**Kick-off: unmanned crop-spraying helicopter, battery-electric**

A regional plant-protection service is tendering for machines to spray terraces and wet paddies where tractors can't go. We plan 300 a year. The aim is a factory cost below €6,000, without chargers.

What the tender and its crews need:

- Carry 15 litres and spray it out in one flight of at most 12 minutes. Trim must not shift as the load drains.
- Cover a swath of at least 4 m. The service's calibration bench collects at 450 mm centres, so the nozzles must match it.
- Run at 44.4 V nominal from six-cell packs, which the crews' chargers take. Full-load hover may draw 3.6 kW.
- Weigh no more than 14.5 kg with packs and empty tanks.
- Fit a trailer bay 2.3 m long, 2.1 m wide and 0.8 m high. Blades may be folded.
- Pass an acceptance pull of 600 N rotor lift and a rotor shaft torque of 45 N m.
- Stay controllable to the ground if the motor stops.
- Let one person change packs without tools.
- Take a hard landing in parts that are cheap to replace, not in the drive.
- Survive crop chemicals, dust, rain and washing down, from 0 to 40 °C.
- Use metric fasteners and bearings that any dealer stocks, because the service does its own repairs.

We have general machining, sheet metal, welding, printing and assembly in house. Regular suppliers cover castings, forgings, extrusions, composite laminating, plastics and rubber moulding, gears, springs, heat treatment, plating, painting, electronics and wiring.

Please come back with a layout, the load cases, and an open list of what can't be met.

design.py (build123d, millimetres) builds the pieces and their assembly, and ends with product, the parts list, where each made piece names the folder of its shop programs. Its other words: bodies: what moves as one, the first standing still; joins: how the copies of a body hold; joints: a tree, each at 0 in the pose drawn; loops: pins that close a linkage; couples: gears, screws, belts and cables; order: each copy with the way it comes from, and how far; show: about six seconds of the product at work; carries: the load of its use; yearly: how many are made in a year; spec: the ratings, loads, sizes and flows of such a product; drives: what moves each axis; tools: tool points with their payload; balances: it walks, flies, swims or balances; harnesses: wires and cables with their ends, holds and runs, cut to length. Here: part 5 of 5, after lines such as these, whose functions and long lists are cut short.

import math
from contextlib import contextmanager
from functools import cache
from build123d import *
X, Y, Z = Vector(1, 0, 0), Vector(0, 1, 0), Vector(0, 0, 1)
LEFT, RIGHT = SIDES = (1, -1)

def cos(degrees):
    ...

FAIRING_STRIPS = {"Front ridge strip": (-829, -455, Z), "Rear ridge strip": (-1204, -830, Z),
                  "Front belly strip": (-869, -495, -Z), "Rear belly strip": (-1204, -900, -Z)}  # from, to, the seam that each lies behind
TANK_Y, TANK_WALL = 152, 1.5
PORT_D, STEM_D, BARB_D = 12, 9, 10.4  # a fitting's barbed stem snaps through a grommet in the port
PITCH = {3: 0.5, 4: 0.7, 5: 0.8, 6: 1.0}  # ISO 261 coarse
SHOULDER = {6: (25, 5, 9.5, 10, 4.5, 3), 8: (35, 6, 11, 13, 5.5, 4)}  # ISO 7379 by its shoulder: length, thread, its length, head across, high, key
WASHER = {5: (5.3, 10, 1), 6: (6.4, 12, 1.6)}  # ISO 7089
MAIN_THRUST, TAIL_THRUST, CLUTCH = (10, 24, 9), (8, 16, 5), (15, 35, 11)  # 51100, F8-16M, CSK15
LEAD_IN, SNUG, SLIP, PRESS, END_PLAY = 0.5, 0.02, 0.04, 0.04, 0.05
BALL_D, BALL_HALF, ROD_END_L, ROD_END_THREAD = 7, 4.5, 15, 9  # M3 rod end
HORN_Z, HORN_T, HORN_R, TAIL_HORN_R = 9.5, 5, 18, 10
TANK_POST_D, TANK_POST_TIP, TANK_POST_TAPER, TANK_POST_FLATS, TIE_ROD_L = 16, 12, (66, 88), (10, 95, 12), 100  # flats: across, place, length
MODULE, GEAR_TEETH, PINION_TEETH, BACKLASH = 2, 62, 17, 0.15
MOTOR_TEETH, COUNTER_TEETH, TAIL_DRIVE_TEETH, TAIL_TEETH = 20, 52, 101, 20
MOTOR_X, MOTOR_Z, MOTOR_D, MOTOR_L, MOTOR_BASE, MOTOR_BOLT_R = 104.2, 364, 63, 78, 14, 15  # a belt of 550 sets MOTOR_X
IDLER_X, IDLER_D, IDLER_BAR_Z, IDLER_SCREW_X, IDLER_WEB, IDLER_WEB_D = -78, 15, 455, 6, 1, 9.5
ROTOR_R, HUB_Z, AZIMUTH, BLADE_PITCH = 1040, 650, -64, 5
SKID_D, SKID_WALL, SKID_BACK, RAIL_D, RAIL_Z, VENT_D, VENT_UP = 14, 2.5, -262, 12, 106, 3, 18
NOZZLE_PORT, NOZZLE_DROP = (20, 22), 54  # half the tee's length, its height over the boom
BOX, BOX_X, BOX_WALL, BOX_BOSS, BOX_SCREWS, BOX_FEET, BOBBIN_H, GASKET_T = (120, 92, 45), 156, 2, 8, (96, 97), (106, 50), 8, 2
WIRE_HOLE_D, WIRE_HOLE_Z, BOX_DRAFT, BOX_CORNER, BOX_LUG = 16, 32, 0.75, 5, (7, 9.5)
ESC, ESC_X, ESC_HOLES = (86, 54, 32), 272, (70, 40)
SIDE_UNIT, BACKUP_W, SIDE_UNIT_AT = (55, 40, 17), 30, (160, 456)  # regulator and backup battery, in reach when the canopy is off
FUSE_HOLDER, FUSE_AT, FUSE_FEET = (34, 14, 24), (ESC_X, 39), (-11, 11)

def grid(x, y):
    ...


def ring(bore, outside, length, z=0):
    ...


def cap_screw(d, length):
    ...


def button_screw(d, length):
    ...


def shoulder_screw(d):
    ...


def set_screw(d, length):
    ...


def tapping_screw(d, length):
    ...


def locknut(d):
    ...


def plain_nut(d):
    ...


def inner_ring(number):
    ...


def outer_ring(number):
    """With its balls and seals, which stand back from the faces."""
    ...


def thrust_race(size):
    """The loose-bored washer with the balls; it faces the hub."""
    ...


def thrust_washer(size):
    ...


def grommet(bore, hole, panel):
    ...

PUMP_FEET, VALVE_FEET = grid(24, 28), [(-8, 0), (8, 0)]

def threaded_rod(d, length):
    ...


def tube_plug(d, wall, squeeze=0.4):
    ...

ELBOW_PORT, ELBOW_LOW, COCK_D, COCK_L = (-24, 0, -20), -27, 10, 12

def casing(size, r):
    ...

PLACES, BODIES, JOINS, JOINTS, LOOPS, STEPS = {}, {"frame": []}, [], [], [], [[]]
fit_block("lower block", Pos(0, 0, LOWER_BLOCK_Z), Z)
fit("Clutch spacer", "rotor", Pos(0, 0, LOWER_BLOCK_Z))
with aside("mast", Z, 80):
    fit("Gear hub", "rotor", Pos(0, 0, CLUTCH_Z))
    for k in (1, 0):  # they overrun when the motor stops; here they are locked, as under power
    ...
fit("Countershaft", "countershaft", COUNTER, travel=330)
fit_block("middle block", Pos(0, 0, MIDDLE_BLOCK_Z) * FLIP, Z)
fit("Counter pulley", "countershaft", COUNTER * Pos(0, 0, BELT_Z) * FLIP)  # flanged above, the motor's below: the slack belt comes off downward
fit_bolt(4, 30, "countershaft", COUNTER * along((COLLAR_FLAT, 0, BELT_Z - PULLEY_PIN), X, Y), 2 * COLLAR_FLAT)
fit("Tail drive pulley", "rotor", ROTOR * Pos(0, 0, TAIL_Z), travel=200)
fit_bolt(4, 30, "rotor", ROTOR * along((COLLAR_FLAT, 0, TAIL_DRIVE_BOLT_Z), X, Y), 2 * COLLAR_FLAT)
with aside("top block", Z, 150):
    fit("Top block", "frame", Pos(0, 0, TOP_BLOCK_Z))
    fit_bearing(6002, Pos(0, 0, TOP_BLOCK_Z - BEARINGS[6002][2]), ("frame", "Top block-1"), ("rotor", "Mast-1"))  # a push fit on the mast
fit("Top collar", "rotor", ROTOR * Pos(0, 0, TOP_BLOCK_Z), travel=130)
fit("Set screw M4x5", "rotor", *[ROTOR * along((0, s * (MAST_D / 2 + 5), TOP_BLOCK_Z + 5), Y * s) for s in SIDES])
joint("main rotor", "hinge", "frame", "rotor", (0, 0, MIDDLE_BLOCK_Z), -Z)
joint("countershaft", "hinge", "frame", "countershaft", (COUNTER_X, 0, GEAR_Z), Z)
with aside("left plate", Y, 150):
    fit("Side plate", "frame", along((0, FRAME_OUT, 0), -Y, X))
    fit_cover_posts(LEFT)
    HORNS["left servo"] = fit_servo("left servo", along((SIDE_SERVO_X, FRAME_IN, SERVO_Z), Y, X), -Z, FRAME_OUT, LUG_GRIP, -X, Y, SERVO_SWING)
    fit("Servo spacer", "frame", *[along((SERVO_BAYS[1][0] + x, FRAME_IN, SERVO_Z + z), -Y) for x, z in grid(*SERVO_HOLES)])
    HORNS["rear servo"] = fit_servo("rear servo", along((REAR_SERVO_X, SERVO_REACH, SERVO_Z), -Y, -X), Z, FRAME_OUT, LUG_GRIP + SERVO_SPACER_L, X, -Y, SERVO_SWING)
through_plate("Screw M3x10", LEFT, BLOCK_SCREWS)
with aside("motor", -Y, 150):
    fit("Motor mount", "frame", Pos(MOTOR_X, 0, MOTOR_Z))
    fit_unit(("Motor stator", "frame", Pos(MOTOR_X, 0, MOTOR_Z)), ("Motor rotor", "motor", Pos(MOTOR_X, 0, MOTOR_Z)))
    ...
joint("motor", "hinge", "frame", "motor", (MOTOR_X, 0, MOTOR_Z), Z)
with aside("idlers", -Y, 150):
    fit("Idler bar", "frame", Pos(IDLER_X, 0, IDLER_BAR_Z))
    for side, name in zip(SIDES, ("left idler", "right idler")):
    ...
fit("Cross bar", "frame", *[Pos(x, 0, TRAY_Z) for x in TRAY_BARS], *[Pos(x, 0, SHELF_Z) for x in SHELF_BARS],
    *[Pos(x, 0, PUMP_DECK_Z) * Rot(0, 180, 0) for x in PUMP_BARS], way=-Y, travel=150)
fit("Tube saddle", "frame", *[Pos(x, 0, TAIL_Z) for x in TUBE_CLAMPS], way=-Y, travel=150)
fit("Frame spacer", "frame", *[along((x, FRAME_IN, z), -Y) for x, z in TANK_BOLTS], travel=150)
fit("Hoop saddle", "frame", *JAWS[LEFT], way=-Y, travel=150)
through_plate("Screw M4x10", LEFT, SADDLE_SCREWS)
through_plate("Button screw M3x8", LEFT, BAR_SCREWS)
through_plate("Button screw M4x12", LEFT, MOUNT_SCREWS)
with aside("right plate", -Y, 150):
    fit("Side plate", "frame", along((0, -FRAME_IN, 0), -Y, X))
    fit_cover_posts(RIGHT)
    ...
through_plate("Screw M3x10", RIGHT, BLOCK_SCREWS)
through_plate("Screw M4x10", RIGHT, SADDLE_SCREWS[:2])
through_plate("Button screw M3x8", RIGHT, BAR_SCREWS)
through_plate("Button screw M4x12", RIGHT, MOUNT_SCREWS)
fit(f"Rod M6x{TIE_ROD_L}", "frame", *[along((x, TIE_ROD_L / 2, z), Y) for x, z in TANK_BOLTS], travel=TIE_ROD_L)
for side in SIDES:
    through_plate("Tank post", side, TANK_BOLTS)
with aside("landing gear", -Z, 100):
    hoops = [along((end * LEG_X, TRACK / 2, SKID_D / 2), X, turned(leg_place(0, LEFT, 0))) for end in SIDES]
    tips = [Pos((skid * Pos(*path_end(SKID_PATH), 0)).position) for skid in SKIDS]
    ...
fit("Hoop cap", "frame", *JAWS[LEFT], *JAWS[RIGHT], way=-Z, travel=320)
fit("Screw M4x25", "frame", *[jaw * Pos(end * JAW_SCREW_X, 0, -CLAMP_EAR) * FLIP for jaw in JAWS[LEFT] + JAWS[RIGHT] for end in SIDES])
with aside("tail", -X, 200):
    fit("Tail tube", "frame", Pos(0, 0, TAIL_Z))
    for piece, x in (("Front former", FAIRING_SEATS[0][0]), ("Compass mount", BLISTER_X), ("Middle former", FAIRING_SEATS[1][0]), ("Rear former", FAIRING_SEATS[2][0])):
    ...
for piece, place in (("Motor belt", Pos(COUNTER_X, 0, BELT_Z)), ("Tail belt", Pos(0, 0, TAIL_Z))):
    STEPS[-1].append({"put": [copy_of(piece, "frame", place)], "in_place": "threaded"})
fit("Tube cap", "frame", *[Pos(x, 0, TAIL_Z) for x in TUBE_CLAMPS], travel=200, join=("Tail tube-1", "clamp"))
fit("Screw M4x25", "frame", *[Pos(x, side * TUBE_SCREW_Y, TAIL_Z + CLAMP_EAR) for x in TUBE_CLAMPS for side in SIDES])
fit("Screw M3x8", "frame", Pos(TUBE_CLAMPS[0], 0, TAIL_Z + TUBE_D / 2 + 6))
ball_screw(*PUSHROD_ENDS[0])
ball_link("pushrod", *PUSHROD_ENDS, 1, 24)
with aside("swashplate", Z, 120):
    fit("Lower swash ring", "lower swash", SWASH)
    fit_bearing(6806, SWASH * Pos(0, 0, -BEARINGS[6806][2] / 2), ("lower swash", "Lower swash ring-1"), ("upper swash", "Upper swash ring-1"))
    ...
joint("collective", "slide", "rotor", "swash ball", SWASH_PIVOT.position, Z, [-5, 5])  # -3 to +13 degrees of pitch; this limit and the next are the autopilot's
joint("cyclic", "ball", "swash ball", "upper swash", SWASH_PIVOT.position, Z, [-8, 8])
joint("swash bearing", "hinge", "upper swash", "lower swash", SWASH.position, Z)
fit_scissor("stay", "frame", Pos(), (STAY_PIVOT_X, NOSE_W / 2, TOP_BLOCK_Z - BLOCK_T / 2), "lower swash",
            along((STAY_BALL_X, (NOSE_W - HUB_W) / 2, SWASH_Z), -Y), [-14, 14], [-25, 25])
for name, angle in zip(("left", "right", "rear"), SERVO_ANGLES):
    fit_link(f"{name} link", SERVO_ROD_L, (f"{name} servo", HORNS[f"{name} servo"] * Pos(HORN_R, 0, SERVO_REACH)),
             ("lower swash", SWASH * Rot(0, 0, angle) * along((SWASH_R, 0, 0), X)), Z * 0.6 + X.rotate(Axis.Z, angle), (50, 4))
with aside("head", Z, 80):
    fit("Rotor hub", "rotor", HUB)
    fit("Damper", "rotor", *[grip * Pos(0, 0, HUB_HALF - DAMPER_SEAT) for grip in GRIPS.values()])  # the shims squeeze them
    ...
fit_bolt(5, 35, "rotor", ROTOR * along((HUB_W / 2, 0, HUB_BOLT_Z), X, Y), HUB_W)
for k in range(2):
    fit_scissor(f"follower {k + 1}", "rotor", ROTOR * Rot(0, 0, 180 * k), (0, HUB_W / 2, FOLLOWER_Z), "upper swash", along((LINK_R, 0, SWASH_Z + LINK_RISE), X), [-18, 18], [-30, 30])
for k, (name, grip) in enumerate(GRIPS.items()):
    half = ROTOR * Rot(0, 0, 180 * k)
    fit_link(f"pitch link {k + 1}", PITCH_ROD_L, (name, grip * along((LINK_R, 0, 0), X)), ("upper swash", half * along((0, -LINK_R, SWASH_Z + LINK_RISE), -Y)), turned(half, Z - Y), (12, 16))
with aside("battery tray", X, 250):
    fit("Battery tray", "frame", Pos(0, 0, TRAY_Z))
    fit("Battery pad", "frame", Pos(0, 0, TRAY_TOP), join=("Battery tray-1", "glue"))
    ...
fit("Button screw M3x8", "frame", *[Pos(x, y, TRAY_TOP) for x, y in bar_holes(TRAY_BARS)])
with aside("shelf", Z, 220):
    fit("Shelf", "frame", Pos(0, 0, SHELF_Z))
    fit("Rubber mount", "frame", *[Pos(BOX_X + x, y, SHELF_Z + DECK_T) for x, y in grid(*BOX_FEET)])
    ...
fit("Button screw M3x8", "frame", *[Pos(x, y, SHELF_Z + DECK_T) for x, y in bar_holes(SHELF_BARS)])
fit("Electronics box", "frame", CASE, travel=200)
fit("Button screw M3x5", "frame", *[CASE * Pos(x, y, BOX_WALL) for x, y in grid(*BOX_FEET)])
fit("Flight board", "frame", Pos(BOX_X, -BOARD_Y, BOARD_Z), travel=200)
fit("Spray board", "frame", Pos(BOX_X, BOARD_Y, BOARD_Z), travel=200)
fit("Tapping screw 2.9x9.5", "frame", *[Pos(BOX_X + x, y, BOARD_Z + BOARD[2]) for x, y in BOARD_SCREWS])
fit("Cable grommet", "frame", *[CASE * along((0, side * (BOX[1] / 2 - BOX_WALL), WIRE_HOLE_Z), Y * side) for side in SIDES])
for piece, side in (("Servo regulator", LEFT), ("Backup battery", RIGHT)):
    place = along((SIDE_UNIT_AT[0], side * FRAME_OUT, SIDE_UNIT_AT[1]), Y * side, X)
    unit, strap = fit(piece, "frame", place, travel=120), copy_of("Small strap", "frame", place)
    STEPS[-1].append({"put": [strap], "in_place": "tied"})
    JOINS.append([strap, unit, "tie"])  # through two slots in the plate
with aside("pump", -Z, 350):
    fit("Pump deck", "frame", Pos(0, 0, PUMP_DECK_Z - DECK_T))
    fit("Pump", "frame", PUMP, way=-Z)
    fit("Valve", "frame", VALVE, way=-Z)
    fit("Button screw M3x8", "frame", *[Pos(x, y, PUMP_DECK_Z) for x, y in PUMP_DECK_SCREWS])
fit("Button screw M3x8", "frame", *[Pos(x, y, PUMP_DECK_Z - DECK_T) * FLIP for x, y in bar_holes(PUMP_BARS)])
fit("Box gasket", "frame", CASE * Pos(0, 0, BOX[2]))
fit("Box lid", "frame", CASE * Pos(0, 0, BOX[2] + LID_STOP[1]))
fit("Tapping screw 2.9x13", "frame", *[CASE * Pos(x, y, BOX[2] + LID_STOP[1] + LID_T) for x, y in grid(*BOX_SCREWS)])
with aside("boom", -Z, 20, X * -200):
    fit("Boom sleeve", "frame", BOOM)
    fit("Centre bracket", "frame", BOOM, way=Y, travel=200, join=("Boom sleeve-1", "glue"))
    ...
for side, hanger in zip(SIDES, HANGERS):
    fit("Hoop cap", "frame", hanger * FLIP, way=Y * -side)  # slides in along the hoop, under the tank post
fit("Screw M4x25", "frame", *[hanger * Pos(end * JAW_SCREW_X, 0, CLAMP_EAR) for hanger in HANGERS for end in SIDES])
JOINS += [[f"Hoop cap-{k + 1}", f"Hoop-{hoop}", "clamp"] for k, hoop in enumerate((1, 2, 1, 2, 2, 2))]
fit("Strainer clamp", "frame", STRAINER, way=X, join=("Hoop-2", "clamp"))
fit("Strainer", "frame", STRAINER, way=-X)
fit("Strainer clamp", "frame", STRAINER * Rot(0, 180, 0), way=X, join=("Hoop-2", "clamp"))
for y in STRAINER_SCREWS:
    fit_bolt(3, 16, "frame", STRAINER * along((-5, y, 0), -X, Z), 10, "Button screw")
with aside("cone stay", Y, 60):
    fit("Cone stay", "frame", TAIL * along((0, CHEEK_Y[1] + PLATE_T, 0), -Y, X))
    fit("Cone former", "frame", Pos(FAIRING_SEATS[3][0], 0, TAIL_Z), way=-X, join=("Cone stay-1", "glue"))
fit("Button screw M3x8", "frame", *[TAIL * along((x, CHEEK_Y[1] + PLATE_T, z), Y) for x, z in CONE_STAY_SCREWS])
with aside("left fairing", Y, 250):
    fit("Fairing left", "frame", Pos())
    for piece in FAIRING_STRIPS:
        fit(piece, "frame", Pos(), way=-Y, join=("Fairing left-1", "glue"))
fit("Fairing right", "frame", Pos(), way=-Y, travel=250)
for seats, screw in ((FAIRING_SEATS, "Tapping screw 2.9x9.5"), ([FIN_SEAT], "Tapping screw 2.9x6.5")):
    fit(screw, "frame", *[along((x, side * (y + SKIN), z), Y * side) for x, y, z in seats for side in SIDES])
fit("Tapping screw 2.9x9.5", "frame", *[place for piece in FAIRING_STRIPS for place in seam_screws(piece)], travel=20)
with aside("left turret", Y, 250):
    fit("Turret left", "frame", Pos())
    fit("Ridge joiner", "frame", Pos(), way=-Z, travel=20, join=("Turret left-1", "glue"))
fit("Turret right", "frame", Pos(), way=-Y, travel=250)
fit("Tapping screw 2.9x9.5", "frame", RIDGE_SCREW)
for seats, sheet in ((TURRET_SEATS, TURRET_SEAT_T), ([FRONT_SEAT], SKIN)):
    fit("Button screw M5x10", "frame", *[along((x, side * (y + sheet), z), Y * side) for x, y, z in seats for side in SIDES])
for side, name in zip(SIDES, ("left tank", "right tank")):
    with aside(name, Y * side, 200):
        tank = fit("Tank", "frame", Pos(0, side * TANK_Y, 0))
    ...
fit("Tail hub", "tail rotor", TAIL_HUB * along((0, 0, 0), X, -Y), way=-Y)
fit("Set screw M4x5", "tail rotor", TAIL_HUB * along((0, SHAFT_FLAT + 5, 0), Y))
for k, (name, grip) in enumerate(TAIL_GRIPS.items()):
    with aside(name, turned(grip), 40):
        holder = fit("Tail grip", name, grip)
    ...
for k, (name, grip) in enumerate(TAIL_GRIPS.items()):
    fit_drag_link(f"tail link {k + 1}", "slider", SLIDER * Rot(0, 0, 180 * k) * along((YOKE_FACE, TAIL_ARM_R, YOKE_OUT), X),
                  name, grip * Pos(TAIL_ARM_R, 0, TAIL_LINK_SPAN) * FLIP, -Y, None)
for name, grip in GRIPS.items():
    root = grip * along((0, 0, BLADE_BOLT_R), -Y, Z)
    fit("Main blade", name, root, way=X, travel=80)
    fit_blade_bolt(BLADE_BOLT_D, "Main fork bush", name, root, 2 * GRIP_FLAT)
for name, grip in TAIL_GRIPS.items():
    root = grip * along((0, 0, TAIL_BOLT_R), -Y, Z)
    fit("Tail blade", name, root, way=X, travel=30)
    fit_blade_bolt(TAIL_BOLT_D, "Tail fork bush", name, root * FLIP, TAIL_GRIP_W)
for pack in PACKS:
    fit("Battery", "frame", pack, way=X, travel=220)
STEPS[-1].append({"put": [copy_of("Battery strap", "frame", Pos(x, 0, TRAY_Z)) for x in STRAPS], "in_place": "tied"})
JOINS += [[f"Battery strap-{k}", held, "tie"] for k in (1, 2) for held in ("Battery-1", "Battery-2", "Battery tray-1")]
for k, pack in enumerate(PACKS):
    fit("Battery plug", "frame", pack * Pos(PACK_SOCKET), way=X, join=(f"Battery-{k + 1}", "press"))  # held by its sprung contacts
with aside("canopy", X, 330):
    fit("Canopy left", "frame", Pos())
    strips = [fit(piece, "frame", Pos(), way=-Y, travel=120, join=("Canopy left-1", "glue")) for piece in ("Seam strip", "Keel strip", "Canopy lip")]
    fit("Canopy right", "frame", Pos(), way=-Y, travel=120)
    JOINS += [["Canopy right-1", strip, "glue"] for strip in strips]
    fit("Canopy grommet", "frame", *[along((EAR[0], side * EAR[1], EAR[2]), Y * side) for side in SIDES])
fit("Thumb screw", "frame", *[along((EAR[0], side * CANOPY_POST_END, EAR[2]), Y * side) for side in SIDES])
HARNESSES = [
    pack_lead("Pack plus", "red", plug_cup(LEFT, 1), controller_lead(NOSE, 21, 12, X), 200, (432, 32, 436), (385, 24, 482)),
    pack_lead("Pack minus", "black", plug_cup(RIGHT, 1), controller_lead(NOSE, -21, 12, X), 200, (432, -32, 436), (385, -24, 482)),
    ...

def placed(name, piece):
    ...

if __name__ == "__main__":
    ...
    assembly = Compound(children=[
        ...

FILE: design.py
        *placed("Button screw M5x35", button_screw(5, 35)),  # Button screw M5x35
        *placed("Cable grommet", grommet(8, WIRE_HOLE_D, BOX_WALL)),  # Cable grommet
        *placed("Inner ring 6000", inner_ring(6000)),  # Inner ring 6000
        *placed("Inner ring 6001", inner_ring(6001)),  # Inner ring 6001
        *placed("Inner ring 6002", inner_ring(6002)),  # Inner ring 6002
        *placed("Inner ring 6806", inner_ring(6806)),  # Inner ring 6806
        *placed("Inner ring 685", inner_ring(685)),  # Inner ring 685
        *placed("Inner ring 688", inner_ring(688)),  # Inner ring 688
        *placed("Inner ring F6800", inner_ring("F6800")),  # Inner ring F6800
        *placed("Inner ring F688", inner_ring("F688")),  # Inner ring F688
        *placed("Locknut M3", locknut(3)),  # Locknut M3
        *placed("Locknut M4", locknut(4)),  # Locknut M4
        *placed("Locknut M5", locknut(5)),  # Locknut M5
        *placed("Locknut M6", locknut(6)),  # Locknut M6
        *placed("Main thrust race", thrust_race(MAIN_THRUST)),  # Main thrust race
        *placed("Main thrust washer", thrust_washer(MAIN_THRUST)),  # Main thrust washer
        *placed("Nut M3", plain_nut(3)),  # Nut M3
        *placed("Outer ring 6000", outer_ring(6000)),  # Outer ring 6000
        *placed("Outer ring 6001", outer_ring(6001)),  # Outer ring 6001
        *placed("Outer ring 6002", outer_ring(6002)),  # Outer ring 6002
        *placed("Outer ring 6806", outer_ring(6806)),  # Outer ring 6806
        *placed("Outer ring 685", outer_ring(685)),  # Outer ring 685
        *placed("Outer ring 688", outer_ring(688)),  # Outer ring 688
        *placed("Outer ring F6800", outer_ring("F6800")),  # Outer ring F6800
        *placed("Outer ring F688", outer_ring("F688")),  # Outer ring F688
        *placed("Port plug", tube_plug(9, 1.5, PRESS)),  # Port plug
        *placed("Rod M3x42", threaded_rod(3, 42)),  # Rod M3x42
        *placed("Rod M3x66", threaded_rod(3, 66)),  # Rod M3x66
        *placed("Rod M6x100", threaded_rod(6, TIE_ROD_L)),  # Rod M6x100
        *placed("Rubber mount", ring(3, 10, BOBBIN_H)),  # Rubber mount
        *placed("Screw M3x10", cap_screw(3, 10)),  # Screw M3x10
        *placed("Screw M3x14", cap_screw(3, 14)),  # Screw M3x14
        *placed("Screw M3x8", cap_screw(3, 8)),  # Screw M3x8
        *placed("Screw M4x10", cap_screw(4, 10)),  # Screw M4x10
        *placed("Screw M4x14", cap_screw(4, 14)),  # Screw M4x14
        *placed("Screw M4x16", cap_screw(4, 16)),  # Screw M4x16
        *placed("Screw M4x25", cap_screw(4, 25)),  # Screw M4x25
        *placed("Screw M4x30", cap_screw(4, 30)),  # Screw M4x30
        *placed("Screw M5x35", cap_screw(5, 35)),  # Screw M5x35
        *placed("Screw M6x16", cap_screw(6, 16)),  # Screw M6x16
        *placed("Servo regulator", casing(SIDE_UNIT, 2)),  # Servo regulator
        *placed("Set screw M3x12", set_screw(3, 12)),  # Set screw M3x12
        *placed("Set screw M4x4", set_screw(4, 4)),  # Set screw M4x4
        *placed("Set screw M4x5", set_screw(4, 5)),  # Set screw M4x5
        *placed("Shim 10x16", ring(10.1, 16, 1)),  # Shim 10x16
        *placed("Shim 5x7", ring(5.1, 7, IDLER_WEB)),  # Shim 5x7
        *placed("Shim 8x12", ring(8.1, 12, 0.5)),  # Shim 8x12
        *placed("Shoulder screw 6x25", shoulder_screw(6)),  # Shoulder screw 6x25
        *placed("Shoulder screw 8x35", shoulder_screw(8)),  # Shoulder screw 8x35
        *placed("Skid plug", tube_plug(SKID_D, SKID_WALL)),  # Skid plug
        *placed("Sprag clutch", ring(*CLUTCH)),  # Sprag clutch
        *placed("Tail thrust race", thrust_race(TAIL_THRUST)),  # Tail thrust race
        *placed("Tail thrust washer", thrust_washer(TAIL_THRUST)),  # Tail thrust washer
        *placed("Tank grommet", grommet(STEM_D, PORT_D + 0.4, TANK_WALL)),  # Tank grommet
        *placed("Tapping screw 2.9x13", tapping_screw(2.9, 13)),  # Tapping screw 2.9x13
        *placed("Tapping screw 2.9x6.5", tapping_screw(2.9, 6.5)),  # Tapping screw 2.9x6.5
        *placed("Tapping screw 2.9x9.5", tapping_screw(2.9, 9.5)),  # Tapping screw 2.9x9.5
        *placed("Washer M5", ring(*WASHER[5])),  # Washer M5
        *placed("Washer M6", ring(*WASHER[6])),  # Washer M6
        *placed("Wide washer M3", ring(3.2, 9, 0.8)),  # Wide washer M3
        *placed("Wide washer M4", ring(4.3, 12, 1)),  # Wide washer M4
        *placed("Wide washer M6", ring(6.4, 18, 1.6)),  # Wide washer M6
    ])


def made(name, material, finish):
    return name, {"folder": name.lower().replace(" ", "_"), "material": material, "finish": finish}


def bought(name, what, material, finish, grams, *threads, **flags):
    return name, {"bought": what, "material": material, "finish": finish, "grams": grams, **flags} | ({"threads": list(threads)} if threads else {})


def thread(d, start, end, male=False, pitch=None):
    return {"male": male, "d": d, "pitch": pitch or PITCH[d], "from": start, "to": end}


AL, HARD_AL, SHEET_AL, STEEL = "aluminium 6061-T6", "aluminium 7075-T6", "aluminium 5052-H32", "alloy steel 42CrMo4"
GREEN, BLUE, BLACK, SILVER, WHITE = "#4fd060 paint", "#24418f anodised aluminium", "black anodised aluminium", "anodised aluminium", "white paint"
MOTOR = "brushless outrunner motor 63 x 78, keyed shaft 10, 320 rpm/V, 44.4 V, 4 kW, 7 kW peak"  # holds 1,300 rpm at the rotor down to 40 V
SERVO = "waterproof metal-gear servo 40 x 20, 7.4 V, 3.5 N m, 0.08 s"
COCK = "quarter-turn elbow cock with barbed stem, 8 mm push-in"
STANDARDS = {"Screw": "ISO4762", "Button screw": "ISO7380", "Set screw": "ISO4026", "Tapping screw": "TAPPING", "Locknut": "ISO10511", "Nut": "ISO4032", "Washer": "ISO7089",
             "Rod": "ROD", "Inner ring": "BEARING", "Outer ring": "BEARING"}
PIECES = dict([
    *[(name, {"bought": f"{STANDARDS[kind]} {size}"}) for name in PLACES for kind, _, size in [name.rpartition(" ")] if kind in STANDARDS],
    *[made(name, "ABS", GREEN) for name in ("Canopy left", "Canopy right", "Turret left", "Turret right", "Fairing left", "Fairing right")],
    *[made(name, AL, BLACK) for name in ("Side plate", "Tail tube", "Boom arm")],
    *[made(name, SHEET_AL, BLACK) for name in ("Battery tray", "Shelf", "Pump deck")],
    *[made(name, AL, SILVER) for name in ("Cross bar", "Frame spacer", "Tank post", "Cover post", "Canopy post", "Servo spacer", "Clutch spacer", "Gear hub",
                                          "Motor pulley", "Counter pulley", "Tail drive pulley", "Idler", "Idler bar", "Tail pulley", "Tail flange",
                                          "Pushrod", "Hoop saddle", "Hoop cap", "Boom hanger", "Boom sleeve", "Pitch ring", "Bellcrank", "Cone stay")],
    *[made(name, AL, BLUE) for name in ("Bearing block", "Top block", "Motor mount", "Tube saddle", "Tube cap", "Tail case", "Head button", "Top collar")],
    *[made(name, HARD_AL, BLUE) for name in ("Lift collar", "Rotor hub", "Pitch arm", "Upper swash ring", "Lower swash ring", "Follower arm", "Drag link", "Pitch yoke", "Tail grip")],
    made("Main grip", HARD_AL, BLACK), made("Tail fork bush", HARD_AL, SILVER),
    *[made(name, AL, WHITE) for name in ("Hoop", "Skid", "Side rail", "Wheel fork", "Tail guard")],
    *[made(name, STEEL, "nickel") for name in ("Mast", "Countershaft", "Spindle", "Tail shaft", "Tail hub")],
    *[made(name, "stainless steel 303", "stainless steel") for name in ("Head shim", "Main fork bush")],
    *[made(name, "phosphor bronze", "bronze") for name in ("Pivot bush", "Slider sleeve")],
    *[made(name, "PA12", "black plastic") for name in ("Seam strip", "Keel strip", "Canopy lip", "Ridge joiner", "Front former", "Middle former", "Rear former",
                                                      "Cone former", *FAIRING_STRIPS, "Compass mount", "Centre bracket", "Strainer clamp")],
    made("Electronics box", "ABS", "black plastic"), made("Box lid", "acrylic", "clear"),
    made("Main gear", "acetal (POM)", "white plastic"),
    made("Tail blade", "PA6-GF30", "black plastic"), made("Tank", "HDPE", "#ebe8de plastic"),
    made("Damper", "rubber NBR", "black rubber"), made("Box gasket", "foam", "black foam"), made("Battery pad", "foam", "black foam"),
    made("Flight board", "FR4", "green"), made("Spray board", "FR4", "green"),
    bought("Main blade", "carbon rotor blade 932 x 84 for 1,600 rpm, root 18 with 8 mm steel bush, sold in pairs balanced to 0.5 g", "carbon fibre", WHITE, 430),
    *[bought(f"Shoulder screw {d}x{length}", f"shoulder screw ISO 7379, {d} x {length}, M{size}, class 12.9", STEEL, "blackened steel", grams,
             thread(size, (0, 0, -length), (0, 0, -length - threaded), True)) for (d, (length, size, threaded, *_)), grams in zip(SHOULDER.items(), (9.3, 21))],
    bought("Inner ring 6806", "sealed ball bearing 6806-2RS, 30 x 42 x 7", "bearing steel 100Cr6", "steel", 9),
    bought("Outer ring 6806", "sealed ball bearing 6806-2RS, 30 x 42 x 7", "bearing steel 100Cr6", "steel", 16),
    bought("Inner ring F6800", "sealed flanged ball bearing F6800-2RS", "bearing steel 100Cr6", "steel", 2),
    bought("Outer ring F6800", "sealed flanged ball bearing F6800-2RS", "bearing steel 100Cr6", "steel", 4.1),
    bought("Inner ring F688", "sealed flanged ball bearing F688-2RS", "bearing steel 100Cr6", "steel", 1.4),
    bought("Outer ring F688", "sealed flanged ball bearing F688-2RS", "bearing steel 100Cr6", "steel", 3),
    bought("Main thrust race", "thrust ball bearing 51100", "bearing steel 100Cr6", "steel", 12),
    bought("Main thrust washer", "thrust ball bearing 51100", "bearing steel 100Cr6", "steel", 7),
    bought("Tail thrust race", "thrust ball bearing F8-16M", "bearing steel 100Cr6", "steel", 2.5),
    bought("Tail thrust washer", "thrust ball bearing F8-16M", "bearing steel 100Cr6", "steel", 1.5),
    bought("Swash ball seat", "spherical plain bearing GE15C", "bearing steel 100Cr6", "steel", 12),
    bought("Swash ball", "spherical plain bearing GE15C", "bearing steel 100Cr6", "chrome", 15),
    bought("Shim 5x7", "shim washer 5 x 7 x 1", "stainless steel 304", "stainless steel", 0.15),
    bought("Shim 8x12", "shim washer 8 x 12 x 0.5", "stainless steel 304", "stainless steel", 0.25),
    bought("Shim 10x16", "shim washer DIN 988, 10 x 16 x 1", "spring steel", "steel", 1),
    bought("Wide washer M3", "wide washer ISO 7093, 3.2 x 9 x 0.8", "stainless steel 304", "stainless steel", 0.35),
    bought("Wide washer M4", "wide washer ISO 7093, 4.3 x 12 x 1, 300 HV", "steel", "zinc steel", 0.8),
    bought("Wide washer M6", "wide washer ISO 7093, 6.4 x 18 x 1.6, 300 HV", "steel", "zinc steel", 2.8),
    bought("Snap ring", "snap ring SW30", "spring steel", "blackened steel", 2.6, flexible=True),
    bought("Motor key", "parallel key DIN 6885 A, 3 x 3 x 20", "steel C45", "steel", 1.4),
    bought("Sprag clutch", "sprag freewheel CSK15, 17 N m, 34 N m peak", "bearing steel 100Cr6", "steel", 60),
    bought("Motor stator", MOTOR, "steel", BLACK, 560, *[thread(4, (x, y, 0), (x, y, 10)) for x, y in grid(*[2 * MOTOR_BOLT_R * cos(45)] * 2)]),
    bought("Motor rotor", MOTOR, "steel", BLACK, 340),
    bought("Motor belt", "timing belt HTD 550-5M-20", "rubber", "black rubber", 40),
    bought("Tail belt", "timing belt HTD 2730-3M-9", "rubber", "black rubber", 60),
    bought("Servo", SERVO, "aluminium", BLACK, 72),
    bought("Servo output", SERVO, "steel", "steel", 3, thread(3, (0, 0, HORN_Z + 3), (0, 0, HORN_Z - 5))),
    bought("Servo horn", "aluminium servo horn, 25 teeth", "aluminium", BLUE, 3, *[thread(3, (r, 0, HORN_Z + HORN_T), (r, 0, HORN_Z)) for r in (TAIL_HORN_R, HORN_R)]),
    bought("Rod end", "rod end M3, 7 mm ball", "aluminium", BLACK, 1, thread(3, (0, 0, ROD_END_L), (0, 0, ROD_END_L - ROD_END_THREAD))),
    bought("Rod end ball", "rod end M3, 7 mm ball", "stainless steel 420", "stainless steel", 1.3),
    bought("Link ball", "ball stud 5 mm, M3", "stainless steel 420", "stainless steel", 1, thread(3, (0, 0, 0), (0, 0, -4), True)),
    bought("Wheel", "rubber wheel 60 x 18 on a nylon hub", "PA6", "#4a3a36 rubber", 38),
    bought("Skid plug", "ribbed tube plug 14", "TPE", "white plastic", 1),
    bought("Boom plug", "ribbed tube plug 20", "TPE", "black plastic", 2),
    bought("Port plug", "push-in blanking plug 6", "acetal (POM)", "black plastic", 0.5),
    bought("Nozzle body", "clamp-on nozzle body for 20 mm boom, with drip valve and 6 mm tee", "acetal (POM)", "black plastic", 42,
           thread(18, (0, 0, -NOZZLE_DROP), (0, 0, -NOZZLE_DROP - 10), True, 1.5)),
    bought("Nozzle cap", "nozzle cap with 110 degree flat-fan tip, 0.28 L/min at 3 bar", "acetal (POM)", "#1f7f78 plastic", 8, thread(18, (0, 0, 0), (0, 0, -10), pitch=1.5)),
    bought("Tank cap", "vented screw cap 86 with seal", "PP", "white plastic", 38),
    bought("Outlet elbow", COCK, "acetal (POM)", "black plastic", 9),
    bought("Outlet cock", COCK, "acetal (POM)", "black plastic", 2),
    bought("Drain tap", "tank drain tap with barbed stem", "PP", "#c8501e plastic", 7),
    bought("Pump", "diaphragm pump 12 V 25 W, 1.5 L/min at 3 bar, bypass at 4 bar", "PP", "#d9d4d0 plastic", 260, *[thread(3, (x, y, 0), (x, y, -7)) for x, y in PUMP_FEET]),
    bought("Valve", "solenoid valve 12 V 4 W, normally shut, two outlets", "acetal (POM)", "black plastic", 70, *[thread(3, (x, y, 0), (x, y, -7)) for x, y in VALVE_FEET]),
    bought("Strainer", "bowl strainer, 80 mesh, two inlets", "PP", "black plastic", 50),
    bought("Battery", "lithium polymer battery 6S 22.2 V 16 Ah 25C, with protection and thermistor", "plastic", "#30343a plastic", 2050),
    bought("Battery plug", "anti-spark plug QS8, 110 A", "PA6", "black plastic", 22),
    bought("Battery strap", "hook-and-loop strap 20 x 500", "fabric", "black fabric", 10),
    bought("Speed controller", "brushless speed controller 12S 200 A with governor and telemetry", "aluminium", BLACK, 260, *[thread(3, (x, y, 0), (x, y, 7)) for x, y in grid(*ESC_HOLES)]),

    bought("Fuse holder", "sealed holder with leads and mini blade fuse 58 V 10 A", "PA6", "black plastic", 12, *[thread(3, (x, 0, 0), (x, 0, 7)) for x in FUSE_FEET]),
    bought("Servo regulator", "switching regulator 60 V to 7.4 V 25 A, current-limited", "aluminium", BLUE, 74),
    bought("Backup battery", "lithium iron phosphate battery 2S 6.6 V 0.85 Ah 30C, with protection, balancer and thermistor", "plastic", "#30343a plastic", 52),
    bought("Satellite receiver", "GNSS receiver with compass, CAN bus, 5 V 0.3 W", "ABS", "black plastic", 18),
    bought("Radio receiver", "2.4 GHz receiver with telemetry link and two aerials, 5 V 0.5 W", "ABS", "white plastic", 20),
    bought("Rubber mount", "rubber bobbin mount 10 x 8, M3", "rubber", "black rubber", 2, thread(3, (0, 0, 0), (0, 0, 3.8)), thread(3, (0, 0, BOBBIN_H), (0, 0, BOBBIN_H - 3.8))),
    bought("Cable grommet", "split rubber grommet 8 x 16", "rubber", "black rubber", 1),
    bought("Tank grommet", "EPDM grommet 9 x 12", "rubber", "black rubber", 0.6),
    bought("Canopy grommet", "rubber grommet 8 x 12", "rubber", "black rubber", 0.8),
    bought("Thumb screw", "knurled thumb screw DIN 464 M4 x 6", "stainless steel 303", "stainless steel", 8, thread(4, (0, 0, 0), (0, 0, -6), True)),
    bought("Pack bumper", "self-adhesive rubber cap 18 x 4.5", "rubber", "black rubber", 1),
    bought("Small strap", "hook-and-loop strap 10 x 180", "fabric", "black fabric", 2),
])
SERVOS = ("left servo", "rear servo", "right servo", "tail servo")

product = {
    "name": "Electric crop-spraying helicopter, 15 litres",
    "yearly": 300,
    "pieces": PIECES,
    "bodies": BODIES,
    "joins": JOINS,
    "joints": JOINTS,
    "loops": LOOPS,
    "couples": [
        {"follows": "countershaft", "drive": "main rotor", "ratio": GEAR_TEETH / PINION_TEETH, "between": ["Countershaft-1", "Main gear-1"]},
        {"follows": "motor", "drive": "countershaft", "between": ["Motor pulley-1", "Counter pulley-1"], "belt": "Motor belt-1"},
        {"follows": "tail rotor", "drive": "main rotor", "ratio": TAIL_DRIVE_TEETH / TAIL_TEETH, "between": ["Tail pulley-1", "Tail drive pulley-1"], "belt": "Tail belt-1"},
        *[{"follows": name, "drive": "main rotor", "between": [f"Idler-{k + 1}", "Tail drive pulley-1"], "belt": "Tail belt-1", "crossed": True}
          for k, name in enumerate(("left idler", "right idler"))]],
    "drives": [
        {"joint": "main rotor", "by": ["Motor stator-1", "Motor rotor-1"], "rated": 28, "peak": 45, "speed": 7800},
        *[{"joint": name, "by": [f"Servo-{k + 1}", f"Servo output-{k + 1}"], "rated": 1.2, "peak": 3.5, "speed": 750}
          for k, name in enumerate(SERVOS)]],
    "tools": [{"on": f"Tank-{k + 1}", "at": (0, side * TANK_Y, 330), "payload_kg": 7.5} for k, side in enumerate(SIDES)],
    "balances": True,
    "order": STEPS[0],
    "harnesses": HARNESSES,
    "carries": [{"on": ["Tank-1", "Tank-2"], "newtons": 150}],
    "show": [{"move": dict(zip(("main rotor", *SERVOS), setting)), "seconds": 1.3, "steady": True} for setting in (
        (360, 16, 16, 16, 20),
        (720, -4, 30, -4, -15),
        (1080, 24, 5, -14, 10),
        (1440, 20, -10, 22, -8),
        (1800, 0, 0, 0, 0))],
    "spec": {"grams": 14500, "volts": 44.4, "watts": 3600,
             "flows": [{"of": "water", "bar": 0.03, "in": (elbow * Pos(0, 0, 5)).position, "out": (elbow * Pos(ELBOW_PORT)).position + X * 2,
                        "open": {cock: 0}, "shut": {cock: 90}, "bore": 5} for elbow, cock in zip(PLACES["Outlet elbow"], ("left tank cock", "right tank cock"))],
             "loads": [{"joint": "main rotor", "newton_metres": 45}, {"on": "Rotor hub-1", "newtons": 600, "way": Z, "at": (0, 0, HUB_Z)}]},
}
